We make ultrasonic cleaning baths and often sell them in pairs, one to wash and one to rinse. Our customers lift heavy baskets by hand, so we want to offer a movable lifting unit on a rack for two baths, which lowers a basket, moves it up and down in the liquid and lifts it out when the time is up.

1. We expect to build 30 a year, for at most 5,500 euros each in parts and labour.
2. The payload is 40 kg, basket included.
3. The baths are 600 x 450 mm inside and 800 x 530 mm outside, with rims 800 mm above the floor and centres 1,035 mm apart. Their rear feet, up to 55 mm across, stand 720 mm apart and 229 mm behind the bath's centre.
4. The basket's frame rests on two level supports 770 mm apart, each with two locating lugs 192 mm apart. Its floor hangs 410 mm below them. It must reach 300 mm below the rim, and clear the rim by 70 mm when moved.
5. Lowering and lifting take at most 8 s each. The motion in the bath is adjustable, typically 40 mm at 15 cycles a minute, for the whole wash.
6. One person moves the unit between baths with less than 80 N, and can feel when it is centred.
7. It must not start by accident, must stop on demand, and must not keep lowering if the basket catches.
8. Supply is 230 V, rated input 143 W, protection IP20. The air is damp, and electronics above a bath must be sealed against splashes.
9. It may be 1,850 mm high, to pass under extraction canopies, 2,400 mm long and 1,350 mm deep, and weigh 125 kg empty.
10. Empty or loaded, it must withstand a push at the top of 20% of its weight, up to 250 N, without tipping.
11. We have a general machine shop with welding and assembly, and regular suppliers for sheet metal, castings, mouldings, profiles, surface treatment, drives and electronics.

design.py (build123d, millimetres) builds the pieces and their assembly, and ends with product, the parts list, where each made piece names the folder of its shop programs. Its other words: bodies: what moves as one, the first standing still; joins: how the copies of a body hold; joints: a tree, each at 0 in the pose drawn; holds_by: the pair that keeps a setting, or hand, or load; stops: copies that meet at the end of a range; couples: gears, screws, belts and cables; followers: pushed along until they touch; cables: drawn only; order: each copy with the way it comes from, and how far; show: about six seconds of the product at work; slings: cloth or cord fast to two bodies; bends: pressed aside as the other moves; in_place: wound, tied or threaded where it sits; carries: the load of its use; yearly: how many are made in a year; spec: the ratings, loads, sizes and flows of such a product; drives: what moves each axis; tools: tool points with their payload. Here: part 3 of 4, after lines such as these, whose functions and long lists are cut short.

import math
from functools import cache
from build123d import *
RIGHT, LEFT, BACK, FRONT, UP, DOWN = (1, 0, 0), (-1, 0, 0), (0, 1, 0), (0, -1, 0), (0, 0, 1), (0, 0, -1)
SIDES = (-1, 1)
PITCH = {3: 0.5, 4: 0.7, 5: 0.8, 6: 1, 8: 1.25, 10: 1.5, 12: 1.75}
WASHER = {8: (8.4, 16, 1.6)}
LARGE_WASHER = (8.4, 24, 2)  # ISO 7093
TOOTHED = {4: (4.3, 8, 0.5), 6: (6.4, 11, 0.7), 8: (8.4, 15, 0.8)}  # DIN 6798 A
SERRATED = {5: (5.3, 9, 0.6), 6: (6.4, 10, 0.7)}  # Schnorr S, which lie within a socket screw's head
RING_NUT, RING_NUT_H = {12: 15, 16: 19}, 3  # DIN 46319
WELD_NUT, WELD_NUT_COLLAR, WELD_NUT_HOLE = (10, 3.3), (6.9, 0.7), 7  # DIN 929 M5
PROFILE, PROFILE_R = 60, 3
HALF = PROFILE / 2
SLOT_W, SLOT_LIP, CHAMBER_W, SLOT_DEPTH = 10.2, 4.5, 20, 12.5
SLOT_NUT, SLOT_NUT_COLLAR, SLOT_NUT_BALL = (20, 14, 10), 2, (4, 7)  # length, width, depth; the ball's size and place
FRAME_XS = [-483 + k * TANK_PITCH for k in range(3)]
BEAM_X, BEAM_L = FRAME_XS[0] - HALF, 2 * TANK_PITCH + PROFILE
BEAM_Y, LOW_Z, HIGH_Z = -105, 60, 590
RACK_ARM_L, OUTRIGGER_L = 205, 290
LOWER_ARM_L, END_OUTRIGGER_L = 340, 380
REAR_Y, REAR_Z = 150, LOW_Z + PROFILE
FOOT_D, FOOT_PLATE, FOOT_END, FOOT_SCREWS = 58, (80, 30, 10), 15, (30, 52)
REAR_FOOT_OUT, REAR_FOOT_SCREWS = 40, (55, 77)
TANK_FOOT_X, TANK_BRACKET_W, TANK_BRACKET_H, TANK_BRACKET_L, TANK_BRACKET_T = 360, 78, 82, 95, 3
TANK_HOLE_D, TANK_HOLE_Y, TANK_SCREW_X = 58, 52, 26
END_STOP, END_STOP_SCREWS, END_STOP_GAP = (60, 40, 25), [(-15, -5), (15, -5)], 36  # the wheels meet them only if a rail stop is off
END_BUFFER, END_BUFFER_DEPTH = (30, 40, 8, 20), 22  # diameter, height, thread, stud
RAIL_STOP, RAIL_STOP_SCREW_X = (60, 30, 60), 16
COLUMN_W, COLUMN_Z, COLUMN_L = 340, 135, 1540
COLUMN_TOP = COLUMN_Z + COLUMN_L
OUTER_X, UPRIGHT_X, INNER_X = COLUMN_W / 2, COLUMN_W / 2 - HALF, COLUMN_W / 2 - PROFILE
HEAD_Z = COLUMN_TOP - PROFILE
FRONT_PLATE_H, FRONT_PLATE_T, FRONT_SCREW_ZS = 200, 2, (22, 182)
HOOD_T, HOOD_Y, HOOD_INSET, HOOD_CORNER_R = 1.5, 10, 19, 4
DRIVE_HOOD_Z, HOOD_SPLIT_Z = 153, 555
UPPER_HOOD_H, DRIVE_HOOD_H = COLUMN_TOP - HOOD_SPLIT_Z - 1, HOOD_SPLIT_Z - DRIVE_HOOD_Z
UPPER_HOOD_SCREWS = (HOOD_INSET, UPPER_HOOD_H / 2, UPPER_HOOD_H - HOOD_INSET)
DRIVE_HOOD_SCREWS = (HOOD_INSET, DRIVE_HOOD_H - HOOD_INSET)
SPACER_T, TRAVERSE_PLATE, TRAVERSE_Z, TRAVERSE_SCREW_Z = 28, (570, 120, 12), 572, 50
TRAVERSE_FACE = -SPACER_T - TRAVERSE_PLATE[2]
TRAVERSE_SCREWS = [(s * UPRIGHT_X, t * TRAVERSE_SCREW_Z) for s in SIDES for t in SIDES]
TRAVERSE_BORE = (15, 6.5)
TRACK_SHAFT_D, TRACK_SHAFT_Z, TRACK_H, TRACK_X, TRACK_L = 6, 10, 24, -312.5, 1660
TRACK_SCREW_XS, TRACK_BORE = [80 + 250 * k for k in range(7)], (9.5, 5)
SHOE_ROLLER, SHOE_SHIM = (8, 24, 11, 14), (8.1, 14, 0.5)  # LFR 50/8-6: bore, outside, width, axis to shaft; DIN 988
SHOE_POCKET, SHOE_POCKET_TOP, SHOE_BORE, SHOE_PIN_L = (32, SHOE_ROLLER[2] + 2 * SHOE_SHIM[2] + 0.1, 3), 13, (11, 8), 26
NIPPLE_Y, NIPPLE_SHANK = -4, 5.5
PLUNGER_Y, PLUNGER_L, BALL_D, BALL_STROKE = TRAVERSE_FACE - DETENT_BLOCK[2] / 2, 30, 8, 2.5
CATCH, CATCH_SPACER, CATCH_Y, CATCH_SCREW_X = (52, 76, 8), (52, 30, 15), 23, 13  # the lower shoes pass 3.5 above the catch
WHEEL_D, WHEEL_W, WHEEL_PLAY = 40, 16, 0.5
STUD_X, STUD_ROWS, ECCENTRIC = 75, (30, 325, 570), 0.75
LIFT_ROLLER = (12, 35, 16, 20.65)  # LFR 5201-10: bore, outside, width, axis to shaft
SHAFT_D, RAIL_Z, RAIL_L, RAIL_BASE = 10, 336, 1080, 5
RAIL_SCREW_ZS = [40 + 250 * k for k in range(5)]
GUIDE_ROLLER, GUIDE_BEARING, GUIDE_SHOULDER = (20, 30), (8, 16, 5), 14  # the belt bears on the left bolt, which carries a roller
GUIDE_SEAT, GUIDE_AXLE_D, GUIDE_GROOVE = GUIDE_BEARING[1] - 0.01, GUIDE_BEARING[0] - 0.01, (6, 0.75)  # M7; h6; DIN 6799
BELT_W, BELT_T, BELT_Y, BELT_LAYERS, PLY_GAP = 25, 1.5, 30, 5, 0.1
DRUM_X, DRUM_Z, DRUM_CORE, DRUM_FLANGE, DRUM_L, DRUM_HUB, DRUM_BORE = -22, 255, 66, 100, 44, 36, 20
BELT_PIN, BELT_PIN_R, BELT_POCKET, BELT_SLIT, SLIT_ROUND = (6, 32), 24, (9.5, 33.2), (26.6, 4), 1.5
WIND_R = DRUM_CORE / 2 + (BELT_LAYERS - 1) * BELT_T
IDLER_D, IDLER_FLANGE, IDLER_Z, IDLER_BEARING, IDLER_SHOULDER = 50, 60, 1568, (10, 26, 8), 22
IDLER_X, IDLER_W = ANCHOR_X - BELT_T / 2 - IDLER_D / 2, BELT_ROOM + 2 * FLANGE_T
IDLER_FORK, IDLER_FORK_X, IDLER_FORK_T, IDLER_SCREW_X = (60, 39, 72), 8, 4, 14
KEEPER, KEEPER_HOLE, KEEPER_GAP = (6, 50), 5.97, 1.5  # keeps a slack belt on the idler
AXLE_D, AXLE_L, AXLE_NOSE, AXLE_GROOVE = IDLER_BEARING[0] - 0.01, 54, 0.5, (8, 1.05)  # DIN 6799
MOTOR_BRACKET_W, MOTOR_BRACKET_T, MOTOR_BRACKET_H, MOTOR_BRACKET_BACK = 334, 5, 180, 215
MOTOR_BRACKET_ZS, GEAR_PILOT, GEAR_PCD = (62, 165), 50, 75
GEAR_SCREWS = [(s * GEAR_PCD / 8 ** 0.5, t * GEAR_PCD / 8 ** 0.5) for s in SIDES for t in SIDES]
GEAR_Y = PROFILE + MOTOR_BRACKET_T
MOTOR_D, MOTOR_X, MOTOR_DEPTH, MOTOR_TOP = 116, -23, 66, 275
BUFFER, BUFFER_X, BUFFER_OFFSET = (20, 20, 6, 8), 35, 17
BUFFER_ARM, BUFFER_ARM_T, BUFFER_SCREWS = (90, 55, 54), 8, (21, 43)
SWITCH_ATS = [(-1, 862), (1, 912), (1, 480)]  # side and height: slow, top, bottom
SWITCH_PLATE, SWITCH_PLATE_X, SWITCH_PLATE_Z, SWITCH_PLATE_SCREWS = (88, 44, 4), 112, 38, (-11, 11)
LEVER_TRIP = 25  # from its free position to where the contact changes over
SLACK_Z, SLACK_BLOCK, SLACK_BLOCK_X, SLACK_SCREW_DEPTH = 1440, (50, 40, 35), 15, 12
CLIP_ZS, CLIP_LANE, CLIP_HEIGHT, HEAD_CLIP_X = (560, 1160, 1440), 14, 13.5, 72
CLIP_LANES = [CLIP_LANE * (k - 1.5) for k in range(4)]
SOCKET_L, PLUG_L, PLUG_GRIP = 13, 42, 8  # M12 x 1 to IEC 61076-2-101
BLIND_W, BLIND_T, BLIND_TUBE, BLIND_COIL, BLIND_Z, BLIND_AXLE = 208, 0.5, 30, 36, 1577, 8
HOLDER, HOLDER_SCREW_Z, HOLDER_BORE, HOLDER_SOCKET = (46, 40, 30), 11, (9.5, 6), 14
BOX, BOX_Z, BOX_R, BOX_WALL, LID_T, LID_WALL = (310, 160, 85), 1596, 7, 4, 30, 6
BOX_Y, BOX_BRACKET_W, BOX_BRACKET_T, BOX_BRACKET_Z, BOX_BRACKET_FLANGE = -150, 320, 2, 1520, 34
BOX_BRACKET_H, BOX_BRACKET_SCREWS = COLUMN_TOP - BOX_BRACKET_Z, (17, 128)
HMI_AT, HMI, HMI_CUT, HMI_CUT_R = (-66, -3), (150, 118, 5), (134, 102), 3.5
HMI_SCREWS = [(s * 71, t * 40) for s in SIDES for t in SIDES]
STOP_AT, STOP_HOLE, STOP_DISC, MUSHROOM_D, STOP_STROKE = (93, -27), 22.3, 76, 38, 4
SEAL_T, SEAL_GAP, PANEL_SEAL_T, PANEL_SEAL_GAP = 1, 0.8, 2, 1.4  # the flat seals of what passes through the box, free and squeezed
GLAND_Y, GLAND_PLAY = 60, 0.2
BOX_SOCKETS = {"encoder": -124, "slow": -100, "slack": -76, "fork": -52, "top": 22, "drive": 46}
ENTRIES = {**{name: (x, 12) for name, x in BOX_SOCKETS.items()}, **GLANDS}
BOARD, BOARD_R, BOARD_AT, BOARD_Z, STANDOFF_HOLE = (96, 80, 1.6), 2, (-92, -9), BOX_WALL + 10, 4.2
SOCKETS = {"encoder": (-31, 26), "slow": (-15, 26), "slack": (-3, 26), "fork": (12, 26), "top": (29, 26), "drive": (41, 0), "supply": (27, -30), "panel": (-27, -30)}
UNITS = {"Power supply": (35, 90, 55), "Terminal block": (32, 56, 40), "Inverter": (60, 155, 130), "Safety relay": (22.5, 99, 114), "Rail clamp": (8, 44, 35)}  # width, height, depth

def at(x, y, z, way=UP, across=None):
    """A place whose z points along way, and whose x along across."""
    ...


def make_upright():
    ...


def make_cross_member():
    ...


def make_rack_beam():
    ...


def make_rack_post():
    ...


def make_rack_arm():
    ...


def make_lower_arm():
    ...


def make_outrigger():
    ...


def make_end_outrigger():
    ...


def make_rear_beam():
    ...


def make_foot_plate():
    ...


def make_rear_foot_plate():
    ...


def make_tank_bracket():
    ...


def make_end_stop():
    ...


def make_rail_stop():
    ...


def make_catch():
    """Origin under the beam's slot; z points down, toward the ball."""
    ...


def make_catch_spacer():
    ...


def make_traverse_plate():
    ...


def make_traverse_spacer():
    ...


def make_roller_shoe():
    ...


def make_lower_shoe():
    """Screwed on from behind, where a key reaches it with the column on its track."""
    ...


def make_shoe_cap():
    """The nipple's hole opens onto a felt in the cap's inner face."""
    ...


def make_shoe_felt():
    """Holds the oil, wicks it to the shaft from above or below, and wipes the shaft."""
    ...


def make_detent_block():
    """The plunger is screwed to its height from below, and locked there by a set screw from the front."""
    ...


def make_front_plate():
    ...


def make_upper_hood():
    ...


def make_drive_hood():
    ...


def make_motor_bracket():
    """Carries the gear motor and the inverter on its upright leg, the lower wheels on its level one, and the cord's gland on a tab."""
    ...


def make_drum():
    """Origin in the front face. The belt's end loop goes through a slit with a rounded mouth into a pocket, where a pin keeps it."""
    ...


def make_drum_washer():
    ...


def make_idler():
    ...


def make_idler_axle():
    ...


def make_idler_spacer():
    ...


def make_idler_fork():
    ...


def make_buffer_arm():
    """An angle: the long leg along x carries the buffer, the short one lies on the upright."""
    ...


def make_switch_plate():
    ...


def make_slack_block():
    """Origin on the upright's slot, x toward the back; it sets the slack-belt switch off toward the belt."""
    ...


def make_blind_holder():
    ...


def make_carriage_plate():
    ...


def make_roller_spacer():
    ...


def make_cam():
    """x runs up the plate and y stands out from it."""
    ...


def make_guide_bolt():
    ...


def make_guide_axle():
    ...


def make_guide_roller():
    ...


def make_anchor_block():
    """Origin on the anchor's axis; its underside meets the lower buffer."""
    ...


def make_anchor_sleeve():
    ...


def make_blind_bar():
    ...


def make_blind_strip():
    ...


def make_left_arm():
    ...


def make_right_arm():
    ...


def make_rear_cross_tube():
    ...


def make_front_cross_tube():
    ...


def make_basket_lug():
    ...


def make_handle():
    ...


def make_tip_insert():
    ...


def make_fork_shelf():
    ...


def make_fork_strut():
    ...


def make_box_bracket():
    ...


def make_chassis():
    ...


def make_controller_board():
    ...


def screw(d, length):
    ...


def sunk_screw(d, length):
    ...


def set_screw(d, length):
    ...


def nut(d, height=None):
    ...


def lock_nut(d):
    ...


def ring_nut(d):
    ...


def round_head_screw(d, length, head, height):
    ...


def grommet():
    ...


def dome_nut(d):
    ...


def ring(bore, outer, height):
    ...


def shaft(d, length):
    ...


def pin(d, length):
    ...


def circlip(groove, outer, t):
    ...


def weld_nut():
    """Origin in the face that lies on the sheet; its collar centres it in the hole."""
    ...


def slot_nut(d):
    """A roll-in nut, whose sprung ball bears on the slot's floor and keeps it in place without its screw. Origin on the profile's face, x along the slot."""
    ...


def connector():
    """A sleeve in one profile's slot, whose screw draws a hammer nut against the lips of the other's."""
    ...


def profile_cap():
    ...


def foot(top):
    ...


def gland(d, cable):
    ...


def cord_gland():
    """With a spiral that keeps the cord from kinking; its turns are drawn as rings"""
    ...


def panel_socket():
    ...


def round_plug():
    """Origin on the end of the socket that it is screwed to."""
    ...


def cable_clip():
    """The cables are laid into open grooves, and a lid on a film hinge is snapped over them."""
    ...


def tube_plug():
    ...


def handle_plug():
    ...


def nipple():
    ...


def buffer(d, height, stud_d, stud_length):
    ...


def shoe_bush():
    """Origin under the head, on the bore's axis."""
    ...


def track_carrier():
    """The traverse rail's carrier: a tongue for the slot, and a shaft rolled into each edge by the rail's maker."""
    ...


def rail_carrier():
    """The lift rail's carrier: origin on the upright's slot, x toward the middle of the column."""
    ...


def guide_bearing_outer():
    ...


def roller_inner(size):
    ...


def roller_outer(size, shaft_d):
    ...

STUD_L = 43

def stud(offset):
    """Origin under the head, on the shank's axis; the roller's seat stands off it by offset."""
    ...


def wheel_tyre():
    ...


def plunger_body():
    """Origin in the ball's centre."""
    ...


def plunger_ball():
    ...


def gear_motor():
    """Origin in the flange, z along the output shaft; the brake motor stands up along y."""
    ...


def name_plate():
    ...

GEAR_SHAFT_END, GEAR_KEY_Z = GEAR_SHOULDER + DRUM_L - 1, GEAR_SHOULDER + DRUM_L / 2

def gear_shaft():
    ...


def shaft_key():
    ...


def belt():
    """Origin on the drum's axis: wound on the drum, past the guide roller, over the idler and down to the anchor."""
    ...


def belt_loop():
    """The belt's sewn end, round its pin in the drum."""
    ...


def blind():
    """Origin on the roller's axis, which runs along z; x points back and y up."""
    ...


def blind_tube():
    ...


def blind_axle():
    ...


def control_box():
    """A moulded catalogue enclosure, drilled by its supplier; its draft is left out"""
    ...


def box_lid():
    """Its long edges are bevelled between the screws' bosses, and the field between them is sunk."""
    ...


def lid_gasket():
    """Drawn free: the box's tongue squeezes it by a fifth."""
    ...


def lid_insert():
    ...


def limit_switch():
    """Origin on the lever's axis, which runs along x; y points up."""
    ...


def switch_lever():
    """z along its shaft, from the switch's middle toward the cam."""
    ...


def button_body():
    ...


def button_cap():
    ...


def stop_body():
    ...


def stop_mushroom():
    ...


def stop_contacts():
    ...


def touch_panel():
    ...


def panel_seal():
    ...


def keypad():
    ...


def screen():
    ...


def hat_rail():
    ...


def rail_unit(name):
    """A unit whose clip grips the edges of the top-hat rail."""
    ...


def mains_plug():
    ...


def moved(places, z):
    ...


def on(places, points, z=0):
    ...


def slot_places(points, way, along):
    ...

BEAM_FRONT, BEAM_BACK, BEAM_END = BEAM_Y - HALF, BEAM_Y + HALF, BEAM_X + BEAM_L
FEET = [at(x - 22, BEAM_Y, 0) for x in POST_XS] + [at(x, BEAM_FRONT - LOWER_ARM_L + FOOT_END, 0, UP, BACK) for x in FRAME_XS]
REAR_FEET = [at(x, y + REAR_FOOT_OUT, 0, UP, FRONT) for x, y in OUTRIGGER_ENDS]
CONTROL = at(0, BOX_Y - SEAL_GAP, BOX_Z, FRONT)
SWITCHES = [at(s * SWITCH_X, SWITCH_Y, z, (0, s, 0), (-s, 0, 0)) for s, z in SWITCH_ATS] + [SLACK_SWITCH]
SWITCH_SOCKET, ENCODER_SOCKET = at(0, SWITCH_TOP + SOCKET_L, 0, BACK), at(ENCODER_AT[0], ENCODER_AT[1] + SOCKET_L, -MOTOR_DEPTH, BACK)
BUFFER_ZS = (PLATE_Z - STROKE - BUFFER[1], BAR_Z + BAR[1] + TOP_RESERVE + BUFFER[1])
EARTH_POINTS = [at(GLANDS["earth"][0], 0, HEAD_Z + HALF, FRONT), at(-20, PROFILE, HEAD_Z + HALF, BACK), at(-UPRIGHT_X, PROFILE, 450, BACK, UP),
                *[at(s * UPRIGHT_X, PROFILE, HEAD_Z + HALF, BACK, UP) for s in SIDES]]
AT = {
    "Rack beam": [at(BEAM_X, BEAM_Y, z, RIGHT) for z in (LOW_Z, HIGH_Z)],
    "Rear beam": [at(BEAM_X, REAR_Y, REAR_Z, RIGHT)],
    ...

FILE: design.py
# Screws into slot nuts: thread, length, what they clamp, and their places on the profiles' faces
SLOTTED = {
    "Foot": (8, 20, FOOT_PLATE[2], [place * at(x, 0, LOW_Z - HALF, DOWN) for feet, xs in ((FEET, FOOT_SCREWS), (REAR_FEET, REAR_FOOT_SCREWS)) for place in feet for x in xs]),
    "Rear beam": (8, 16, SLOT_LIP + WASHER[8][2], slot_places([(x, REAR_Y, LOW_Z + HALF) for x in FRAME_XS], UP, BACK)),
    "Tank bracket": (8, 16, TANK_BRACKET_T + LARGE_WASHER[2], [place * at(s * TANK_SCREW_X, 0, LOW_Z, FRONT) for place in AT["Tank bracket"] for s in SIDES]),
    "End stop": (8, 35, END_STOP[2], on(AT["End stop"], END_STOP_SCREWS)),
    "Rail stop": (8, 70, RAIL_STOP[2], on(AT["Rail stop"], [(s * RAIL_STOP_SCREW_X, 0) for s in SIDES])),
    "Track": (5, 30, TRACK_H - TRACK_BORE[1], slot_places([(TRACK_X + x, BEAM_BACK, HIGH_Z) for x in TRACK_SCREW_XS], BACK, RIGHT)),
    "Catch": (6, 35, CATCH_SPACER[2] + CATCH[2], on(AT["Catch spacer"], [(s * CATCH_SCREW_X, 0) for s in SIDES])),
    "Rail": (5, 16, RAIL_BASE, [at(s * INNER_X, HALF, RAIL_Z + z, (-s, 0, 0), UP) for s in SIDES for z in RAIL_SCREW_ZS]),
    "Traverse": (8, 45, -TRAVERSE_FACE - TRAVERSE_BORE[1], slot_places([(x, 0, TRAVERSE_Z + z) for x, z in TRAVERSE_SCREWS], FRONT, UP)),
    "Motor bracket": (8, 16, MOTOR_BRACKET_T, slot_places([(s * UPRIGHT_X, PROFILE, DRIVE_HOOD_Z + z) for s in SIDES for z in MOTOR_BRACKET_ZS], BACK, UP)),
    "Idler": (6, 12, IDLER_FORK_T, slot_places([(IDLER_X + s * IDLER_SCREW_X, BELT_Y, HEAD_Z) for s in SIDES], DOWN, RIGHT)),
    "Buffer": (6, 20, BUFFER_ARM_T, slot_places([(INNER_X, HALF, z + s * y) for s, z in zip(SIDES, BUFFER_ZS) for y in BUFFER_SCREWS], LEFT, UP)),
    "Switch plate": (5, 12, SWITCH_PLATE[2], slot_places([(s * UPRIGHT_X, PROFILE, z + SWITCH_PLATE_Z + y) for s, z in SWITCH_ATS for y in SWITCH_PLATE_SCREWS], BACK, UP)),
    "Slack block": (5, 45, SLACK_BLOCK[2], slot_places([(-INNER_X, HALF, SLACK_Z + SWITCH_PLATE_Z + y) for y in SWITCH_PLATE_SCREWS], RIGHT, UP)),
    "Holder": (5, 35, HOLDER[2] - HOLDER_BORE[1], slot_places([(s * UPRIGHT_X, 0, BLIND_Z + t * HOLDER_SCREW_Z) for s in SIDES for t in SIDES], FRONT, UP)),
    "Box bracket": (6, 12, BOX_BRACKET_T + SERRATED[6][2], slot_places([(s * UPRIGHT_X, 0, BOX_BRACKET_Z + z) for s in SIDES for z in BOX_BRACKET_SCREWS], FRONT, UP)),
    "Frame earth": (8, 12, TOOTHED[8][2], EARTH_POINTS),
    "Front plate": (6, 12, FRONT_PLATE_T + SERRATED[6][2], slot_places([(s * UPRIGHT_X, 0, COLUMN_Z + z) for s in SIDES for z in FRONT_SCREW_ZS], FRONT, UP)),
    "Hood": (5, 12, HOOD_T + SERRATED[5][2], [at(s * OUTER_X, HALF, z, (s, 0, 0), UP) for s in SIDES
                                              for z in [DRIVE_HOOD_Z + z for z in DRIVE_HOOD_SCREWS] + [COLUMN_TOP - UPPER_HOOD_H + z for z in UPPER_HOOD_SCREWS]]),
}
for name, (_, _, grip, places) in SLOTTED.items():
    AT[f"{name} slot nut"], AT[f"{name} screw"] = places, moved(places, grip)
for name, washer in (("Rear beam", WASHER[8]), ("Tank bracket", LARGE_WASHER)):
    AT[f"{name} washer"] = moved(AT[f"{name} screw"], -washer[2])
# Screws through thin sheet stretch too little to keep their preload, and have a serrated washer under the head
LOCK_WASHERS = {name: SERRATED[SLOTTED[name][0]] for name in ("Box bracket", "Front plate", "Hood")}
for name, washer in LOCK_WASHERS.items():
    AT[f"{name} lock washer"] = moved(AT[f"{name} screw"], -washer[2])


def copies(name, shape):
    return [place * shape for place in AT[name]]


def slot_nuts(name):
    return copies(f"{name} slot nut", slot_nut(SLOTTED[name][0]))


def slot_screws(name):
    return copies(f"{name} screw", screw(*SLOTTED[name][:2]))


if __name__ == "__main__":
    assembly = Compound(children=[
        *copies("Rack beam", make_rack_beam()),  # Rack beam
        *copies("Rear beam", make_rear_beam()),  # Rear beam
        *copies("Rack post", make_rack_post()),  # Rack post
        *copies("Rack arm", make_rack_arm()),  # Rack arm
        *copies("Lower arm", make_lower_arm()),  # Lower arm
        *copies("Outrigger", make_outrigger()),  # Outrigger
        *copies("End outrigger", make_end_outrigger()),  # End outrigger
        *copies("Foot plate", make_foot_plate()),  # Foot plate
        *copies("Rear foot plate", make_rear_foot_plate()),  # Rear foot plate
        *copies("Tank bracket", make_tank_bracket()),  # Tank bracket
        *copies("End stop", make_end_stop()),  # End stop
        *copies("Rail stop", make_rail_stop()),  # Rail stop
        *copies("Catch spacer", make_catch_spacer()),  # Catch spacer
        *copies("Catch", make_catch()),  # Catch
        *copies("Upright", make_upright()),  # Upright
        *copies("Cross member", make_cross_member()),  # Cross member
        *copies("Traverse spacer", make_traverse_spacer()),  # Traverse spacer
        *copies("Traverse plate", make_traverse_plate()),  # Traverse plate
        *copies("Roller shoe", make_roller_shoe()),  # Roller shoe
        *copies("Lower shoe", make_lower_shoe()),  # Lower shoe
        *copies("Shoe cap", make_shoe_cap()),  # Shoe cap
        *copies("Shoe felt", make_shoe_felt()),  # Shoe felt
        *copies("Detent block", make_detent_block()),  # Detent block
        *copies("Motor bracket", make_motor_bracket()),  # Motor bracket
        *copies("Drum", make_drum()),  # Drum
        *copies("Drum washer", make_drum_washer()),  # Drum washer
        *copies("Idler fork", make_idler_fork()),  # Idler fork
        *copies("Idler", make_idler()),  # Idler
        *copies("Idler axle", make_idler_axle()),  # Idler axle
        *copies("Idler spacer", make_idler_spacer()),  # Idler spacer
        *copies("Buffer arm", make_buffer_arm()),  # Buffer arm
        *copies("Switch plate", make_switch_plate()),  # Switch plate
        *copies("Slack block", make_slack_block()),  # Slack block
        *copies("Front plate", make_front_plate()),  # Front plate
        *copies("Upper hood", make_upper_hood()),  # Upper hood
        *copies("Drive hood", make_drive_hood()),  # Drive hood
        *copies("Blind holder", make_blind_holder()),  # Blind holder
        *copies("Box bracket", make_box_bracket()),  # Box bracket
        *copies("Chassis", make_chassis()),  # Chassis
        *copies("Controller board", make_controller_board()),  # Controller board
        *copies("Carriage plate", make_carriage_plate()),  # Carriage plate
        *copies("Roller spacer", make_roller_spacer()),  # Roller spacer
        *copies("Cam", make_cam()),  # Cam
        *copies("Guide bolt", make_guide_bolt()),  # Guide bolt
        *copies("Guide axle", make_guide_axle()),  # Guide axle
        *copies("Guide roller", make_guide_roller()),  # Guide roller
        *copies("Anchor block", make_anchor_block()),  # Anchor block
        *copies("Anchor sleeve", make_anchor_sleeve()),  # Anchor sleeve
        *copies("Blind bar", make_blind_bar()),  # Blind bar
        *copies("Blind strip", make_blind_strip()),  # Blind strip
        *copies("Left arm", make_left_arm()),  # Left arm
        *copies("Right arm", make_right_arm()),  # Right arm
        *copies("Rear cross tube", make_rear_cross_tube()),  # Rear cross tube
        *copies("Front cross tube", make_front_cross_tube()),  # Front cross tube
        *copies("Basket lug", make_basket_lug()),  # Basket lug
        *copies("Handle", make_handle()),  # Handle
        *copies("Tip insert", make_tip_insert()),  # Tip insert
        *copies("Fork shelf", make_fork_shelf()),  # Fork shelf
        *copies("Fork strut", make_fork_strut()),  # Fork strut
        *copies("Post connector", connector()),  # Post connector
        *copies("Front connector", connector()),  # Front connector
        *copies("Arm connector", connector()),  # Arm connector
        *copies("Outrigger connector", connector()),  # Outrigger connector
        *copies("Column connector", connector()),  # Column connector
        *copies("Beam cap", profile_cap()),  # Beam cap
        *copies("Arm cap", profile_cap()),  # Arm cap
        *copies("Top cap", profile_cap()),  # Top cap
        *copies("Foot", foot(40)),  # Foot
        *copies("Rear foot", foot(75)),  # Rear foot
        *copies("Foot lock nut", nut(10, 5)),  # Foot lock nut
        *copies("Rear beam washer", ring(*WASHER[8])),  # Rear beam washer
        *copies("Tank bracket washer", ring(*LARGE_WASHER)),  # Tank bracket washer
        *copies("Mains plug", mains_plug()),  # Mains plug
        *copies("Track carrier", track_carrier()),  # Track carrier
        *copies("Track shaft", shaft(TRACK_SHAFT_D, TRACK_L)),  # Track shaft
        *copies("Rail carrier", rail_carrier()),  # Rail carrier
        *copies("Lift shaft", shaft(SHAFT_D, RAIL_L)),  # Lift shaft
        *copies("Shoe pin", pin(SHOE_ROLLER[0], SHOE_PIN_L)),  # Shoe pin
        *copies("Shoe roller hub", roller_inner(SHOE_ROLLER)),  # Shoe roller hub
        *copies("Shoe roller", roller_outer(SHOE_ROLLER, TRACK_SHAFT_D)),  # Shoe roller
        *copies("Shoe shim", ring(*SHOE_SHIM)),  # Shoe shim
        *copies("Shoe bush", shoe_bush()),  # Shoe bush
        *copies("Shoe screw", screw(6, 35)),  # Shoe screw
        *copies("Shoe cap screw", sunk_screw(4, 16)),  # Shoe cap screw
        *copies("Oil nipple", nipple()),  # Oil nipple
        *copies("Detent screw", sunk_screw(6, 25)),  # Detent screw
        *copies("Detent lock screw", set_screw(8, 8)),  # Detent lock screw
        *copies("Detent plunger", plunger_body()),  # Detent plunger
        *copies("Detent ball", plunger_ball()),  # Detent ball
        *copies("Wheel hub", ring(10.1, 18, WHEEL_W)),  # Wheel hub
        *copies("Wheel", wheel_tyre()),  # Wheel
        *copies("Wheel bolt", screw(10, 45)),  # Wheel bolt
        *copies("Wheel nut", lock_nut(10)),  # Wheel nut
        *copies("Cord gland", cord_gland()),  # Cord gland
        *copies("Drive rail washer", ring(*TOOTHED[4])),  # Drive rail washer
        *copies("Drive rail screw", screw(4, 6)),  # Drive rail screw
        *copies("Gear motor", gear_motor()),  # Gear motor
        *copies("Gear motor shaft", gear_shaft()),  # Gear motor shaft
        *copies("Name plate", name_plate()),  # Name plate
        *copies("Gear motor screw", screw(6, 16)),  # Gear motor screw
        *copies("Drum key", shaft_key()),  # Drum key
        *copies("Belt pin", pin(*BELT_PIN)),  # Belt pin
        *copies("Drum lock washer", ring(*TOOTHED[6])),  # Drum lock washer
        *copies("Drum screw", screw(6, 16)),  # Drum screw
        *copies("Belt", belt()),  # Belt
        *copies("Belt loop", belt_loop()),  # Belt loop
        *copies("Belt keeper", pin(*KEEPER)),  # Belt keeper
        *copies("Idler bearing inner", ring(IDLER_BEARING[0], 15.1, IDLER_BEARING[2])),  # Idler bearing inner
        *copies("Idler bearing outer", ring(15.2, *IDLER_BEARING[1:])),  # Idler bearing outer
        *copies("Idler clip", circlip(AXLE_GROOVE[0], 16, 1)),  # Idler clip
        *copies("Guide bearing inner", ring(GUIDE_BEARING[0], 10.6, GUIDE_BEARING[2])),  # Guide bearing inner
        *copies("Guide bearing outer", guide_bearing_outer()),  # Guide bearing outer
        *copies("Guide clip", circlip(GUIDE_GROOVE[0], 12, 0.7)),  # Guide clip
        *copies("Buffer", buffer(*BUFFER)),  # Buffer
        *copies("End buffer", buffer(*END_BUFFER)),  # End buffer
        *copies("Limit switch", limit_switch()),  # Limit switch
        *copies("Switch lever", switch_lever()),  # Switch lever
        *copies("Switch screw", screw(4, 16)),  # Switch screw
        *copies("Slack switch screw", screw(4, 20)),  # Slack switch screw
        *copies("Panel socket", panel_socket()),  # Panel socket
        *copies("Round plug", round_plug()),  # Round plug
        *copies("Cable clip", cable_clip()),  # Cable clip
        *copies("Blind set screw", set_screw(4, 10)),  # Blind set screw
        *copies("Blind axle", blind_axle()),  # Blind axle
        *copies("Blind roller", blind_tube()),  # Blind roller
        *copies("Blind", blind()),  # Blind
        *copies("Control box", control_box()),  # Control box
        *copies("Box lid", box_lid()),  # Box lid
        *copies("Lid gasket", lid_gasket()),  # Lid gasket
        *copies("Lid insert", lid_insert()),  # Lid insert
        *copies("Box nut", weld_nut()),  # Box nut
        *copies("Box screw", screw(5, 16)),  # Box screw
        *copies("Earth gland", gland(12, 3)),  # Earth gland
        *copies("Power gland", gland(16, 8)),  # Power gland
        *copies("Socket nut", ring_nut(12)),  # Socket nut
        *copies("Power gland nut", ring_nut(16)),  # Power gland nut
        *copies("Mains switch nut", ring_nut(16)),  # Mains switch nut
        *copies("Frame earth washer", ring(*TOOTHED[8])),  # Frame earth washer
        *copies("Standoff", ring(3, STANDOFF_HOLE, BOARD_Z - BOX_WALL)),  # Standoff
        *copies("Board screw", screw(3, 10)),  # Board screw
        *copies("Earth stud", shaft(4, 12)),  # Earth stud
        *copies("Earth washer", ring(*TOOTHED[4])),  # Earth washer
        *copies("Earth nut", nut(4)),  # Earth nut
        *copies("Hat rail", hat_rail()),  # Hat rail
        *copies("Hat rail stud", shaft(4, 8)),  # Hat rail stud
        *copies("Hat rail nut", nut(4)),  # Hat rail nut
        *copies("Power supply", rail_unit("Power supply")),  # Power supply
        *copies("Inverter", rail_unit("Inverter")),  # Inverter
        *copies("Safety relay", rail_unit("Safety relay")),  # Safety relay
        *copies("Terminal block", rail_unit("Terminal block")),  # Terminal block
        *copies("Rail clamp", rail_unit("Rail clamp")),  # Rail clamp
        *copies("Mains switch", button_body()),  # Mains switch
        *copies("Mains switch cap", button_cap()),  # Mains switch cap
        *copies("Lid screw", screw(4, 35)),  # Lid screw
        *copies("Touch panel", touch_panel()),  # Touch panel
        *copies("Keypad", keypad()),  # Keypad
        *copies("Screen", screen()),  # Screen
        *copies("Panel screw", screw(3, 10)),  # Panel screw
        *copies("Panel seal", panel_seal()),  # Panel seal
        *copies("Small seal", ring(12, 15, SEAL_T)),  # Small seal
        *copies("Large seal", ring(16, 19, SEAL_T)),  # Large seal
        *copies("Stop seal", ring(22, 29, SEAL_T)),  # Stop seal
        *copies("Screw seal", ring(5, 15, SEAL_T)),  # Screw seal
        *copies("Stop disc", ring(STOP_HOLE, STOP_DISC, 1)),  # Stop disc
        *copies("Emergency stop", stop_body()),  # Emergency stop
        *copies("Stop mushroom", stop_mushroom()),  # Stop mushroom
        *copies("Stop contacts", stop_contacts()),  # Stop contacts
        *copies("Roller stud", stud(0)),  # Roller stud
        *copies("Eccentric stud", stud(ECCENTRIC)),  # Eccentric stud
        *copies("Lift roller hub", roller_inner(LIFT_ROLLER)),  # Lift roller hub
        *copies("Lift roller", roller_outer(LIFT_ROLLER, SHAFT_D)),  # Lift roller
        *copies("Stud nut", dome_nut(10)),  # Stud nut
        *copies("Anchor washer", ring(*LARGE_WASHER)),  # Anchor washer
        *copies("Anchor screw", screw(8, 40)),  # Anchor screw
        *copies("Plate screw", sunk_screw(5, 20)),  # Plate screw
        *copies("Bar screw", sunk_screw(5, 16)),  # Bar screw
        *copies("Strip screw", screw(4, 10)),  # Strip screw
        *copies("Grommet", grommet()),  # Grommet
        *copies("Tip screw", round_head_screw(3, 8, 5.7, 1.65)),  # Tip screw
        *copies("Handle plug", handle_plug()),  # Handle plug
        *copies("Arm plug", tube_plug()),  # Arm plug
        *copies("Start button", button_body()),  # Start button
        *copies("Start button cap", button_cap()),  # Start button cap
        *copies("Bracket bolt", screw(8, 25)),  # Bracket bolt
        *copies("Bracket nut", lock_nut(8)),  # Bracket nut
        *copies("Fork bolt", screw(8, 16)),  # Fork bolt
        *copies("Fork nut", dome_nut(8)),  # Fork nut
        *slot_nuts("Foot"),  # Foot slot nut
        *slot_screws("Foot"),  # Foot screw
        *slot_nuts("Rear beam"),  # Rear beam slot nut
        *slot_screws("Rear beam"),  # Rear beam screw
        *slot_nuts("Tank bracket"),  # Tank bracket slot nut
        *slot_screws("Tank bracket"),  # Tank bracket screw
        *slot_nuts("End stop"),  # End stop slot nut
        *slot_screws("End stop"),  # End stop screw
        *slot_nuts("Rail stop"),  # Rail stop slot nut
        *slot_screws("Rail stop"),  # Rail stop screw
        *slot_nuts("Track"),  # Track slot nut
        *slot_screws("Track"),  # Track screw
        *slot_nuts("Catch"),  # Catch slot nut
        *slot_screws("Catch"),  # Catch screw
        *slot_nuts("Rail"),  # Rail slot nut
        *slot_screws("Rail"),  # Rail screw
        *slot_nuts("Traverse"),  # Traverse slot nut
        *slot_screws("Traverse"),  # Traverse screw
        *slot_nuts("Motor bracket"),  # Motor bracket slot nut
        *slot_screws("Motor bracket"),  # Motor bracket screw
        *slot_nuts("Idler"),  # Idler slot nut
        *slot_screws("Idler"),  # Idler screw
        *slot_nuts("Buffer"),  # Buffer slot nut
        *slot_screws("Buffer"),  # Buffer screw
        *slot_nuts("Switch plate"),  # Switch plate slot nut
        *slot_screws("Switch plate"),  # Switch plate screw
        *slot_nuts("Slack block"),  # Slack block slot nut
        *slot_screws("Slack block"),  # Slack block screw
        *slot_nuts("Holder"),  # Holder slot nut
        *slot_screws("Holder"),  # Holder screw
        *slot_nuts("Box bracket"),  # Box bracket slot nut
        *copies("Box bracket lock washer", ring(*LOCK_WASHERS["Box bracket"])),  # Box bracket lock washer
        *slot_screws("Box bracket"),  # Box bracket screw
        *slot_nuts("Frame earth"),  # Frame earth slot nut
        *slot_screws("Frame earth"),  # Frame earth screw
        *slot_nuts("Front plate"),  # Front plate slot nut
        *copies("Front plate lock washer", ring(*LOCK_WASHERS["Front plate"])),  # Front plate lock washer
        *slot_screws("Front plate"),  # Front plate screw
        *slot_nuts("Hood"),  # Hood slot nut
        *copies("Hood lock washer", ring(*LOCK_WASHERS["Hood"])),  # Hood lock washer
        *slot_screws("Hood"),  # Hood screw
    ])


# ---------------------------------------------------------------- product

def every(*names):
    return [f"{name}-{k + 1}" for name in names for k in range(len(AT[name]))]


def some(name, *numbers):
    return [f"{name}-{k}" for k in numbers]


def spot(name, k=1):
    return list(AT[name][k - 1].position)


def put(things, way, travel=80):
    return {"put": every(things) if isinstance(things, str) else things, "from": way, "travel": travel}


def both_sides(name, travel=60, inward=False):
    """The first half of the copies comes from the left and the second from the right, or from the middle outward."""
    things = every(name)
    ways = (RIGHT, LEFT) if inward else (LEFT, RIGHT)
    return [put(things[:len(things) // 2], ways[0], travel), put(things[len(things) // 2:], ways[1], travel)]


def built(name, steps, way, travel):
    return [{"group": name, "steps": steps}, put([f"@{name}"], way, travel)]


def made(material, finish, *names):
    return {name: {"folder": name.lower().replace(" ", "_"), "material": material, "finish": finish} for name in names}


def bought(what, *names, **more):
    return {name: {"bought": what, **more} for name in names}


def thread(d, z0, z1, male=True, pitch=None, x=0, y=0):
    return {"male": male, "d": d, "pitch": pitch or PITCH[d], "from": [x, y, z0], "to": [x, y, z1]}


def plug_thread(end):
    """On a socket that ends at that place."""
    return {"male": True, "d": 12, "pitch": 1, "from": list(end.position), "to": list((end * Pos(0, 0, -PLUG_GRIP)).position)}


def pairs(how, first, second):
    return [[a, b, how] for a, b in zip(first, second, strict=True)]


def twice(things):
    return [thing for thing in things for _ in SIDES]


def wheel(name, k, parent, axis):
    return {"name": f"{name.lower()} {k}", "type": "hinge", "on": parent, "moves": f"{name.lower()} {k}", "at": spot(name, k), "axis": axis}


def cable(d, corners, finish="grey rubber"):
    """A cable along straight runs, bent at each corner to its fourth number, or to a little over three diameters. A name among the corners changes the body."""
    body, path, radii = "column", [], []
    for corner in corners:
        if isinstance(corner, str):
            body = corner
        else:
            path.append((body, Vector(corner[:3])))
            radii.append(corner[3] if len(corner) > 3 else 3.3 * d)
    ways = [(b - a).normalized() for (_, a), (_, b) in zip(path, path[1:])]
    through = [[*path[0], ways[0]]]
    for (body, corner), radius, before, after in zip(path[1:], radii[1:], ways, ways[1:]):
        lead = max(radius * math.tan(math.radians(before.get_angle(after)) / 2), d)
        through += [[body, corner - before * lead, before], [body, corner + after * lead, after]]
    through.append([*path[-1], ways[-1]])
    return {"d": d, "finish": finish, "through": [[body, list(point), list(way)] for body, point, way in through]}


def earth_lead(*corners):
    return cable(3, corners, "#9bc22b rubber")


def in_box(*points):
    return [tuple((CONTROL * Pos(*point)).position) for point in points]


def socket(name, height):
    """From a plug on the controller board straight out to that height."""
    x, y = BOARD_AT[0] + SOCKETS[name][0], BOARD_AT[1] + SOCKETS[name][1]
    return in_box((x, y, BOARD_Z + BOARD[2]), (x, y, height))


LANE_Y, HEAD_LANE_Z = PROFILE + CLIP_HEIGHT, HEAD_Z - CLIP_HEIGHT


def lane(side, k, z):
    """A point in one of the four lanes on the back of an upright, counted from the inside."""
    return side * (UPRIGHT_X + CLIP_LANES[k]), LANE_Y, z


def head_x(side, k):
    return side * (HEAD_CLIP_X + CLIP_LANES[k])


def head(side, k, name, y=LANE_Y):
    """Forward under the top cross member, over the blind and up to a socket or gland of the box."""
    return [(head_x(side, k), y, HEAD_LANE_Z), (head_x(side, k), -36, HEAD_LANE_Z), *in_box((ENTRIES[name][0], GLAND_Y, -68))]


def riser(side, k, name):
    """Up through an upright's clips, inward, and on to the box."""
    return [lane(side, k, CLIP_ZS[-1] + 25), (head_x(side, k), LANE_Y, HEAD_LANE_Z - 55), *head(side, k, name)]


def to_board(name):
    return in_box((BOX_SOCKETS[name], GLAND_Y, 45)) + socket(name, 45)[::-1]


def from_switch(k, rise):
    """From a switch's socket."""
    return [tuple((SWITCHES[k - 1] * SWITCH_SOCKET * Pos(0, 0, z)).position) for z in (0, PLUG_L - PLUG_GRIP + rise)]


def down_to(name, x, y, rise):
    """Onto the terminals in the top of a unit under the drive hood."""
    top = spot(name)[2] + UNITS[name][1] / 2
    return [(spot(name)[0] + x, y, top + rise), (spot(name)[0] + x, y, top)]


STEEL, BRIGHT, BLACK = "stainless steel 304", "stainless steel", "black plastic"
ANODISED, EXTRUDED, ALUMINIUM = "anodised aluminium", "aluminium 6063-T6", "aluminium 6061-T6"
TRACK = "roller guide rail for slot 10, two hard-chromed 6 mm shafts rolled into an aluminium carrier, 1660 long"
LIFT_RAIL = "roller guide rail for slot 10, one hard-chromed 10 mm shaft rolled into an aluminium carrier, 1080 long"
ENCLOSURE = "moulded enclosure 310 x 160 x 115, IP65, with lid and gasket, drilled by its supplier"
GEAR_MOTOR = "right-angle gear motor 3 x 230 V 120 W, 75:1, 28 Nm, with 24 V spring brake and encoder"
LIMIT_SWITCH = f"roller lever limit switch 24 V 1 A, operating at {LEVER_TRIP} degrees"
SLIDE_IN = BEAM_L + 60
LIFT_RATIO = math.degrees(1 / WIND_R)
MOTOR_AT = (DRUM_X + MOTOR_X, GEAR_Y + MOTOR_DEPTH)
BOTTOM_LEAD = from_switch(3, 24)
ARMS = ("Left arm", "Right arm")
FORK_WELDMENT = (*ARMS, "Rear cross tube", "Front cross tube", "Basket lug", "Handle", "Fork shelf")
CARRIAGE_PIECES = (
    "Carriage plate", "Roller stud", "Eccentric stud", "Lift roller hub", "Stud nut", "Cam", "Anchor block", "Anchor sleeve", "Anchor washer",
    "Anchor screw", "Plate screw", "Bar screw", "Blind bar", "Blind strip", "Strip screw", *FORK_WELDMENT, "Handle plug", "Arm plug",
    "Guide bolt", "Guide axle", "Guide bearing inner", "Guide clip", "Grommet", "Tip insert", "Tip screw", "Start button", "Fork strut",
    "Bracket bolt", "Bracket nut", "Fork bolt", "Fork nut")
RACK_PIECES = (
    "Rack beam", "Rear beam", "Rack post", "Rack arm", "Outrigger", "Post connector", "Front connector", "Arm connector", "Outrigger connector", "Beam cap",
    "Arm cap", "Foot", "Rear foot", "Foot plate", "Foot lock nut", "Tank bracket", "End stop", "Track carrier", "Track shaft", "Catch spacer", "Catch",
    "Lower arm", "End outrigger", "Rear foot plate", "Rail stop", "Mains plug", "Rear beam washer", "Tank bracket washer",
    *[f"{name} {kind}" for name in ("Foot", "Rear beam", "Tank bracket", "End stop", "Rail stop", "Track", "Catch") for kind in ("slot nut", "screw")])
OUTRIGGERS = ["End outrigger-1", "Outrigger-1", "End outrigger-2"]
SHOE_BODIES = every("Roller shoe", "Lower shoe")
UPRIGHT_NUTS = every(*[f"{name} slot nut" for name in (
    "Rail", "Traverse", "Motor bracket", "Buffer", "Switch plate", "Slack block", "Holder", "Box bracket", "Front plate", "Hood")]) + some("Frame earth slot nut", 3, 4, 5)
BOX_UNITS = ["Rail clamp-1", "Power supply-1", "Terminal block-1", "Rail clamp-2"]
DRIVE_UNITS = ["Rail clamp-3", "Inverter-1", "Rail clamp-4", "Safety relay-1", "Rail clamp-5"]
MOVING = {
    "carriage": every(*CARRIAGE_PIECES) + some("Roller spacer", *range(1, 7)) + ["Panel socket-7", "Round plug-7"],
    "guide roller 1": every("Guide roller", "Guide bearing outer"),
    "drum": every("Gear motor shaft", "Drum key", "Drum", "Belt loop", "Belt pin", "Drum washer", "Drum lock washer", "Drum screw"),
    "idler": every("Idler", "Idler bearing outer"),
    "blind roller": every("Blind roller"),
    "detent": every("Detent ball"),
    "stop button": every("Stop mushroom"),
    "mains button": every("Mains switch cap"),
    **{f"{name.lower()} {k + 1}": [copy] for name in ("Lift roller", "Shoe roller", "Wheel", "Switch lever", "Start button cap") for k, copy in enumerate(every(name))},
}
TAKEN = set(every(*RACK_PIECES)).union(*MOVING.values())

RACK_ORDER = [
    {"put": ["Rack beam-1"]},
    put(some("Post connector", *range(1, 11)) + some("Arm connector", *range(1, 7)) + some("Foot slot nut", *range(1, 5))
        + every("Tank bracket slot nut", "Outrigger connector"), RIGHT, SLIDE_IN),
    put(some("Rack post", *range(1, 6)), UP),
    *built("upper beam", [{"put": ["Rack beam-2"]},
                          put(some("Post connector", *range(11, 21)) + some("Arm connector", *range(7, 13))
                              + every("Track slot nut", "Rail stop slot nut", "Catch slot nut"), RIGHT, SLIDE_IN)], UP, 80),
    put("Lower arm", FRONT),
    put(some("Front connector", *range(1, 7)) + some("Foot slot nut", *range(5, 11)), FRONT, LOWER_ARM_L),
    put(some("Rack post", 6, 7, 8), UP),
    put(some("Front connector", *range(7, 13)), UP),
    put("Rack arm", FRONT, RACK_ARM_L + 20),
    put(OUTRIGGERS, BACK),
    put(some("Foot slot nut", *range(11, 17)) + every("Rear beam slot nut"), BACK, END_OUTRIGGER_L),
    put("Rear beam", UP), put("Rear beam washer", UP), put("Rear beam screw", UP),
    put("End stop slot nut", RIGHT, SLIDE_IN),
    put(some("Arm cap", *range(1, 7)), FRONT), put(some("Arm cap", 7, 8, 9), BACK), *both_sides("Beam cap"),
    put(every("Foot plate", "Rear foot plate"), DOWN), put("Foot screw", DOWN),
    *[step for k, name in enumerate(every("Foot", "Rear foot"), 1) for step in built(f"foot {k}", [{"put": [name]}, put(some("Foot lock nut", k), UP)], DOWN, 80)],
    put("Tank bracket", FRONT), put("Tank bracket washer", FRONT), put("Tank bracket screw", FRONT),
    put(every("Track carrier", "Track shaft"), BACK, 40),
    put("Track screw", BACK),
]

SHOE_ORDER = [
    step for k, shoe in enumerate(SHOE_BODIES, 1) for step in built(f"shoe {k}", [
        {"put": [shoe]},
        put(some("Shoe roller hub", k) + some("Shoe roller", k), DOWN if k < 3 else UP, 40), put(some("Shoe shim", 2 * k - 1, 2 * k), DOWN if k < 3 else UP, 40),
        put(some("Shoe pin", k), BACK, 40),
        *[put(some(name, 2 * k - 1 + end), (LEFT, RIGHT)[(end + (k > 2)) % 2], 30) for name in ("Shoe felt", "Shoe cap", "Shoe cap screw") for end in (0, 1)],
        put(some("Oil nipple", k), LEFT if k % 2 else RIGHT, 20)], FRONT, 60)]
CARRIAGE_ORDER = [
    {"put": ["Carriage plate-1"]},
    put(every("Cam", "Anchor block", "Blind bar", "Guide bolt", "Guide axle") + ["Panel socket-7"], BACK), put(every("Plate screw", "Bar screw"), FRONT),
    *built("guide roller", [{"put": ["Guide roller-1"]}, *[put(some("Guide bearing inner", k) + some("Guide bearing outer", k), way) for k, way in ((1, FRONT), (2, BACK))]], BACK, 60),
    put("Guide clip", LEFT, 20),
    put(some("Roller spacer", *range(1, 7)), BACK),
    *[put(some("Lift roller hub", k) + some("Lift roller", k), BACK) for k in range(1, 7)],
    put(every("Roller stud", "Eccentric stud"), BACK), put("Stud nut", FRONT),
]
BRACKET_ORDER = [
    {"put": ["Motor bracket-1"]}, put(some("Roller spacer", 7, 8, 9), DOWN),
    *[put(some("Wheel hub", k) + some("Wheel", k), DOWN) for k in (1, 2, 3)], put("Wheel bolt", DOWN), put("Wheel nut", UP),
    put("Cord gland", BACK), put(["Hat rail-2"], BACK, 20), put("Drive rail washer", BACK, 20), put("Drive rail screw", BACK, 20),
    *[put([unit], RIGHT, 160) for unit in DRIVE_UNITS[::-1]],
]
COLUMN_ORDER = [
    {"put": ["Cross member-1"]},
    put(some("Column connector", 1, 2), LEFT), put(some("Column connector", 3, 4), RIGHT),
    put("Upright", UP, 80),
    put(UPRIGHT_NUTS + some("Cable clip", *range(1, 7)), UP, COLUMN_L),
    *[put(some("Rail carrier", k) + some("Lift shaft", k), way, 40) for k, way in ((1, RIGHT), (2, LEFT))],
    *both_sides("Rail screw", 25, inward=True),
    put(["Buffer arm-1"], LEFT, 20), put(some("Buffer screw", 1, 2), LEFT, 25), put(["Buffer-1"], UP, 20),
    *built("carriage", CARRIAGE_ORDER, UP, 950),
    *built("top stop", [{"put": ["Buffer arm-2"]}, put(["Buffer-2"], DOWN, 20)], LEFT, 20), put(some("Buffer screw", 3, 4), LEFT, 25),
    put("Slack block", BACK), put("Slack block screw", RIGHT, 50), put(["Limit switch-4", "Switch lever-4"], RIGHT, 20), put("Slack switch screw", RIGHT, 25),
    *built("head", [
        {"put": ["Cross member-2"]},
        put(every("Idler slot nut") + some("Frame earth slot nut", 1, 2) + some("Cable clip", 7, 8), RIGHT, 250),
        put(some("Column connector", 5, 6), LEFT), put(some("Column connector", 7, 8), RIGHT),
        put("Idler fork", DOWN), put("Idler screw", DOWN),
        *built("idler", [{"put": ["Idler-1"]}, put(["Idler bearing inner-1", "Idler bearing outer-1"], BACK), put(["Idler bearing inner-2", "Idler bearing outer-2"], FRONT)], DOWN, 80),
        put("Idler spacer", DOWN, 40), put("Idler axle", BACK), put("Idler clip", LEFT, 30), put("Belt keeper", BACK)], UP, 160),
    put("Top cap", UP),
    put("Switch plate", BACK), put("Switch plate screw", BACK),
    *[put(some("Limit switch", k) + some("Switch lever", k), BACK) for k in (1, 2, 3)], put("Switch screw", BACK),
    *built("motor bracket", BRACKET_ORDER, BACK, 80), put("Motor bracket screw", BACK),
    *built("gear motor", [{"put": ["Gear motor-1", "Gear motor shaft-1"]}, put("Name plate", FRONT, 10)], BACK, 120), put("Gear motor screw", FRONT),
    put(["Round plug-7"], BACK, 20), put(some("Round plug", *range(8, 13)), UP, 20),
    put("Drum key", RIGHT, 12), put("Drum", FRONT),
    {"put": ["Belt loop-1"], "in_place": "threaded"}, put("Belt pin", FRONT), {"put": ["Belt-1"], "in_place": "wound"},
    put("Drum washer", FRONT), put("Drum lock washer", FRONT), put("Drum screw", FRONT),
    put("Anchor sleeve", BACK), put("Anchor washer", BACK), put("Anchor screw", BACK),
    put(["Frame earth washer-1"], FRONT), put(["Frame earth screw-1"], FRONT),
    put(some("Frame earth washer", 2, 3, 4, 5), BACK), put(some("Frame earth screw", 2, 3, 4, 5), BACK),
    put("Front plate", FRONT), put("Front plate lock washer", FRONT), put("Front plate screw", FRONT),
    put("Traverse spacer", FRONT),
    *built("traverse plate", [
        {"put": ["Traverse plate-1"]}, put("Detent block", FRONT), put("Detent screw", BACK),
        put(["Detent plunger-1", "Detent ball-1"], DOWN), put("Detent lock screw", FRONT), *SHOE_ORDER, put(some("Shoe screw", 1, 2, 3, 4), FRONT),
        put("Shoe bush", BACK, 20), put(some("Shoe screw", 5, 6, 7, 8), BACK), *both_sides("End buffer", 30)], FRONT, 80),
    put("Traverse screw", FRONT),
]
FORK_ORDER = [
    {"put": ["Fork shelf-1"]}, put(every("Rear cross tube", "Front cross tube"), UP), put("Left arm", LEFT), put("Right arm", RIGHT), put("Basket lug", UP), put("Handle", DOWN),
    put("Grommet", BACK, 20), put("Arm plug", BACK), put("Handle plug", DOWN), put("Tip insert", FRONT), put("Tip screw", DOWN),
    *[put(some("Start button", k) + some("Start button cap", k), FRONT) for k in (1, 2)],
]
LID_ORDER = [
    {"put": ["Box lid-1"]}, put("Lid gasket", BACK, 10),
    *built("panel", [{"put": ["Touch panel-1"]}, put("Screen", FRONT), put("Keypad", FRONT), put("Panel seal", BACK)], FRONT, 80), put("Panel screw", BACK),
    put("Stop disc", FRONT), put("Stop seal", FRONT), put(["Emergency stop-1", "Stop mushroom-1"], FRONT), put("Stop contacts", BACK),
]
CHASSIS_ORDER = [
    {"put": ["Chassis-1"]}, put(every("Standoff", "Hat rail stud"), BACK), put(["Hat rail-1"], FRONT), put("Hat rail nut", FRONT),
    *[put([unit], RIGHT, 160) for unit in BOX_UNITS],
    put(["Earth stud-1"], BACK), put(["Earth washer-1"], FRONT), put(["Earth nut-1"], FRONT), put("Controller board", FRONT), put("Board screw", FRONT),
]
BOX_ORDER = [
    {"put": ["Control box-1"]}, put("Lid insert", FRONT, 20), put(every("Small seal") + some("Large seal", 1, 2), BACK),
    put(every("Earth gland", "Power gland") + some("Panel socket", *range(1, 7)), BACK),
    put(every("Socket nut", "Power gland nut"), FRONT, 100),
]
HOOD_ORDER = [
    step for name, k, travel in (("Drive hood", 3, 260), ("Upper hood", 2, 120)) for step in built(name.lower(), [
        {"put": every(name)}, put(some("Earth stud", k), UP, 20), put(some("Earth washer", k), DOWN, 20), put(some("Earth nut", k), DOWN, 20)], BACK, travel)]

product = {
    "name": "Movable lifting unit for ultrasonic baths",
    "yearly": 30,
    "pieces": {
        **made(EXTRUDED, ANODISED, "Upright", "Cross member", "Rack beam", "Rear beam", "Rack post", "Rack arm", "Lower arm", "Outrigger", "End outrigger"),
        **made(ALUMINIUM, ANODISED, "Carriage plate", "Traverse plate", "Traverse spacer", "Roller shoe", "Lower shoe", "Detent block", "Catch spacer", "End stop",
               "Rail stop", "Slack block", "Blind bar", "Buffer arm", "Idler"),
        **made(ALUMINIUM, "black anodised", "Blind holder"),
        **made(STEEL, BRIGHT, *FORK_WELDMENT, "Fork strut", "Front plate", "Upper hood", "Drive hood", "Box bracket", "Motor bracket", "Idler fork",
               "Switch plate", "Tank bracket", "Blind strip", "Drum washer", "Foot plate", "Rear foot plate", "Anchor block"),
        **made("stainless steel 420", BRIGHT, "Catch"),
        **made("stainless steel 303", BRIGHT, "Guide bolt", "Guide axle", "Guide roller", "Anchor sleeve", "Roller spacer", "Idler axle", "Idler spacer"),
        **made("steel C45", "zinc steel", "Drum"),
        **made("galvanised steel DX51D", "zinc steel", "Chassis"),
        **made("acetal (POM)", BLACK, "Shoe cap", "Tip insert"),
        **made("acetal (POM)", "white plastic", "Cam"),
        **made("felt", "light grey felt", "Shoe felt"),
        **made("FR4", "green plastic", "Controller board"),

        **{f"{name} screw": {"bought": f"ISO4762 M{d}x{length}", "finish": BRIGHT} for name, (d, length, _, _) in SLOTTED.items()},
        **{f"{name} slot nut": {"bought": f"roll-in T-slot nut M{d} for slot 10, with spring ball", "material": STEEL, "finish": BRIGHT,
                                "threads": [thread(d, -SLOT_NUT_COLLAR, -SLOT_NUT[2], False)]}
           for name, (d, *_) in SLOTTED.items()},
        **{name: {"bought": what, "finish": BRIGHT} for name, what in {
            "Shoe screw": "ISO4762 M6x35", "Shoe cap screw": "ISO10642 M4x16", "Shoe pin": "ISO2338 8x26", "Detent screw": "ISO10642 M6x25",
            "Detent lock screw": "ISO4026 M8x8", "Wheel bolt": "ISO4762 M10x45", "Wheel nut": "ISO7040 M10", "Foot lock nut": "ISO4035 M10",
            "Rear beam washer": "ISO7089 M8", "Tip screw": "ISO7380 M3x8",
            "Slack switch screw": "ISO4762 M4x20", "Drive rail screw": "ISO4762 M4x6", "Anchor screw": "ISO4762 M8x40",
            "Gear motor screw": "ISO4762 M6x16", "Drum screw": "ISO4762 M6x16", "Belt pin": "ISO2338 6x32", "Belt keeper": "ISO2338 6x50",
            "Idler clip": "DIN6799 8", "Guide clip": "DIN6799 6",
            "Switch screw": "ISO4762 M4x16", "Blind set screw": "ISO4026 M4x10", "Box screw": "ISO4762 M5x16",
            "Standoff": "STANDOFF M3x10", "Board screw": "ISO4762 M3x10", "Earth stud": "STUD M4x12", "Earth nut": "ISO4032 M4",
            "Hat rail stud": "STUD M4x8", "Hat rail nut": "ISO4032 M4",
            "Lid screw": "ISO4762 M4x35", "Panel screw": "ISO4762 M3x10", "Stud nut": "DIN1587 M10", "Plate screw": "ISO10642 M5x20", "Bar screw": "ISO10642 M5x16",
            "Strip screw": "ISO4762 M4x10", "Bracket bolt": "ISO4762 M8x25", "Bracket nut": "ISO7040 M8", "Fork bolt": "ISO4762 M8x16", "Fork nut": "DIN1587 M8"}.items()},
        **{name: {"bought": f"toothed lock washer DIN 6798 A {TOOTHED[d][0]}", "material": "stainless spring steel 301", "finish": BRIGHT}
           for name, d in (("Earth washer", 4), ("Drive rail washer", 4), ("Drum lock washer", 6), ("Frame earth washer", 8))},
        **{f"{name} lock washer": {"bought": f"serrated lock washer Schnorr S, {bore} x {outer} x {t}", "material": "stainless spring steel 301", "finish": BRIGHT}
           for name, (bore, outer, t) in LOCK_WASHERS.items()},
        **bought("hexagon weld nut DIN 929 M5", "Box nut", material=STEEL, finish=BRIGHT, threads=[thread(5, WELD_NUT[1], -WELD_NUT_COLLAR[1], False)]),
        **{name: {"bought": f"thin lock nut M{d} x {pitch}", "material": "brass C360", "finish": "nickel", "threads": [thread(d, 0, RING_NUT_H, False, pitch)]}
           for name, d, pitch in (("Socket nut", 12, 1.5), ("Power gland nut", 16, 1.5), ("Mains switch nut", 16, 1))},
        **bought("large washer ISO 7093, 8.4 x 24 x 2", "Anchor washer", "Tank bracket washer", material=STEEL, finish=BRIGHT),
        **bought("shim ring DIN 988, 8 x 14 x 0.5", "Shoe shim", material="stainless spring steel 301", finish=BRIGHT),
        **bought("eccentric bush for M6, 10 x 11.5, hexagon 14", "Shoe bush", material="stainless steel 303", finish=BRIGHT),
        **bought("grommet for a 14 mm hole in 2 mm sheet, bore 8", "Grommet", material="rubber EPDM", finish="black rubber"),
        **bought(TRACK, "Track carrier", material=EXTRUDED, finish=ANODISED),
        **bought(TRACK, "Track shaft", material="hardened shaft steel", finish="chrome"),
        **bought(LIFT_RAIL, "Rail carrier", material=EXTRUDED, finish=ANODISED),
        **bought(LIFT_RAIL, "Lift shaft", material="hardened shaft steel", finish="chrome"),
        **bought(ENCLOSURE, "Control box", "Box lid", material="ABS V0", finish="#d3d4d4 plastic"),
        **bought(ENCLOSURE, "Lid gasket", material="rubber CR", finish="black rubber"),
        **bought("INSERT M4x8", "Lid insert"),
        **{name: {"bought": f"flat sealing washer for M{d}", "material": "rubber EPDM", "finish": "black rubber"}
           for name, d in (("Screw seal", 5), ("Small seal", 12), ("Large seal", 16), ("Stop seal", 22))},
        **bought("BEARING 688", "Guide bearing inner", "Guide bearing outer"),
        **bought("BEARING 6000", "Idler bearing inner", "Idler bearing outer"),
        **bought("GLAND M12", "Earth gland", finish=BLACK),
        **bought("GLAND M16", "Power gland", finish=BLACK),
        **bought("cable gland M16 x 1.5 with strain relief and bend spiral", "Cord gland", material="PA6", finish=BLACK, threads=[thread(16, 0, -8, pitch=1.5)]),
        **bought("keyed round panel socket M12 x 1, sealed, 30 V 1.5 A", "Panel socket", material="brass C360", finish="nickel",
                 threads=[thread(12, 0, -8, pitch=1.5), plug_thread(Pos(0, 0, SOCKET_L))]),
        **bought("keyed round plug M12 x 1, moulded onto its cable, 30 V 1.5 A", "Round plug", material="PA6", finish=BLACK, threads=[thread(12, 0, -PLUG_GRIP, False, 1)]),
        **bought("slot clamp connector for slot 10, with M6 screw and hammer nut", "Post connector", "Front connector", "Arm connector", "Outrigger connector",
                 "Column connector", material="mild steel S235", finish="zinc steel", grams=35),
        **bought("profile end cap 60 x 60 with ribbed peg", "Beam cap", "Arm cap", "Top cap", material="PA6", finish=BLACK),
        **bought("cable clip for slot 10, four cables, with hinged lid", "Cable clip", material="PA6", finish=BLACK),
        **bought("levelling foot 58, M10 x 26", "Foot", material=STEEL, finish=BRIGHT, grams=110, threads=[thread(10, 14, 40)]),
        **bought("levelling foot 58, M10 x 60", "Rear foot", material=STEEL, finish=BRIGHT, grams=130, threads=[thread(10, 14, 75)]),
        **bought("ribbed tube plug 30 x 30 x 2", "Arm plug", material="LDPE", finish=BLACK),
        **bought("ribbed tube plug 20 x 1.5", "Handle plug", material="LDPE", finish=BLACK),
        **bought("flush oil nipple M5", "Oil nipple", material=STEEL, finish=BRIGHT, threads=[thread(5, 0, -NIPPLE_SHANK)]),
        **bought("rubber buffer 20 x 20, M6 stud", "Buffer", material="rubber NR", finish="black rubber", threads=[thread(BUFFER[2], 0, -BUFFER[3])]),
        **bought("rubber buffer 30 x 40, M8 stud", "End buffer", material="rubber NR", finish="black rubber", threads=[thread(END_BUFFER[2], 0, -END_BUFFER[3])]),
        **bought("track roller bearing LFR 5201-10, sealed, for a 10 mm shaft", "Lift roller hub", "Lift roller", material="bearing steel 100Cr6", finish="steel"),
        **bought("track roller bearing LFR 50/8-6, sealed, for a 6 mm shaft", "Shoe roller hub", "Shoe roller", material="bearing steel 100Cr6", finish="steel"),
        **bought("track roller stud LFZ 12, M10", "Roller stud", material="alloy steel 42CrMo4", finish="zinc steel", threads=[thread(10, -30, -STUD_L)]),
        **bought("eccentric track roller stud LFE 12, M10", "Eccentric stud", material="alloy steel 42CrMo4", finish="zinc steel", threads=[thread(10, -30, -STUD_L)]),
        **bought("guide wheel 40 x 15 with ball bearing, bore 10", "Wheel hub", material="bearing steel 100Cr6", finish="steel"),
        **bought("guide wheel 40 x 15 with ball bearing, bore 10", "Wheel", material="PA6", finish=BLACK),
        **bought("spring ball plunger M12 x 30, 35 N", "Detent plunger", material=STEEL, finish=BRIGHT, threads=[thread(12, 1, 1 - PLUNGER_L)]),
        **bought("spring ball plunger M12 x 30, 35 N", "Detent ball", material="stainless steel 420", finish=BRIGHT),
        **bought(GEAR_MOTOR, "Gear motor", material="aluminium A380", finish="#4b5157 paint",
                 grams=7500, threads=[thread(6, 0, -14, False, x=x, y=y) for x, y in GEAR_SCREWS] + [plug_thread(ENCODER_SOCKET)]),
        **bought(GEAR_MOTOR, "Name plate", material="aluminium 1050-H14", finish="aluminium"),
        **bought(GEAR_MOTOR, "Gear motor shaft", material="steel C45", finish="steel",
                 grams=270, threads=[thread(6, GEAR_SHAFT_END, GEAR_SHAFT_END - 16, False)]),
        **bought("parallel key DIN 6885 A 6 x 6 x 32", "Drum key", material="steel C45", finish="steel"),
        **bought("polyester webbing 25 x 1.5 with two sewn loops, 7 kN", "Belt", "Belt loop", material="fabric", finish="black fabric"),
        **bought("spring roller for blinds, 30 x 212", "Blind axle", material="steel C45", finish="zinc steel", grams=120),
        **bought("spring roller for blinds, 30 x 212", "Blind roller", material=EXTRUDED, finish=ANODISED, grams=130),
        **bought("coated blind fabric 208 x 750 x 0.5", "Blind", material="fabric", finish="#74787b fabric", grams=70),
        **bought(LIMIT_SWITCH, "Limit switch", material="zinc", finish="#1f6fb5 paint", grams=110, threads=[plug_thread(SWITCH_SOCKET)]),
        **bought(LIMIT_SWITCH, "Switch lever", material="zinc", finish=BLACK, grams=15),
        **bought("push button switch M16 24 V with green ring light", "Start button", material="PC", finish="#58c43c plastic", threads=[thread(16, 0, -20, pitch=1)]),
        **bought("push button switch M16 24 V with green ring light", "Start button cap", material=STEEL, finish=BRIGHT),
        **bought("latching two-pole mains switch M16 250 V 3 A", "Mains switch", material="PC V0", finish=BLACK, threads=[thread(16, 0, -20, pitch=1)]),
        **bought("latching two-pole mains switch M16 250 V 3 A", "Mains switch cap", material="PC V0", finish=BLACK),
        **bought("emergency stop switch head 22 mm, turn to release", "Emergency stop", material="PA6 V0", finish="#f2c200 plastic", threads=[thread(22, -3, -16, pitch=1)]),
        **bought("emergency stop switch head 22 mm, turn to release", "Stop mushroom", material="PA6 V0", finish="#d9302c plastic"),
        **bought("contact block 24 V 2 A, two break contacts, with ring nut", "Stop contacts", material="PA6 V0", finish=BLACK, grams=40, threads=[thread(22, 0, -13, False, 1)]),
        **bought("self-adhesive emergency stop legend disc 76", "Stop disc", material="PVC", finish="#f2c200 plastic"),
        **bought("touch panel 4.3 inch, 24 V 3 W", "Touch panel", material="PC-ABS V0", finish=BLACK, grams=320,
                 threads=[thread(3, 0, HMI[2] - 0.4, False, x=x, y=y) for x, y in HMI_SCREWS]),
        **bought("touch panel 4.3 inch, 24 V 3 W", "Screen", material="glass", finish="#f7fafc plastic"),
        **bought("touch panel 4.3 inch, 24 V 3 W", "Keypad", material="PET", finish="#cbc9c2 plastic"),
        **bought("touch panel 4.3 inch, 24 V 3 W", "Panel seal", material="foam", finish="black rubber"),
        **bought("top-hat rail 35 x 7.5 x 110", "Hat rail", material="galvanised steel DX51D", finish="zinc steel"),
        **bought("power supply 230 V to 24 V 36 W, with rail clip", "Power supply", material="PC V0", finish="dark grey plastic", grams=130),
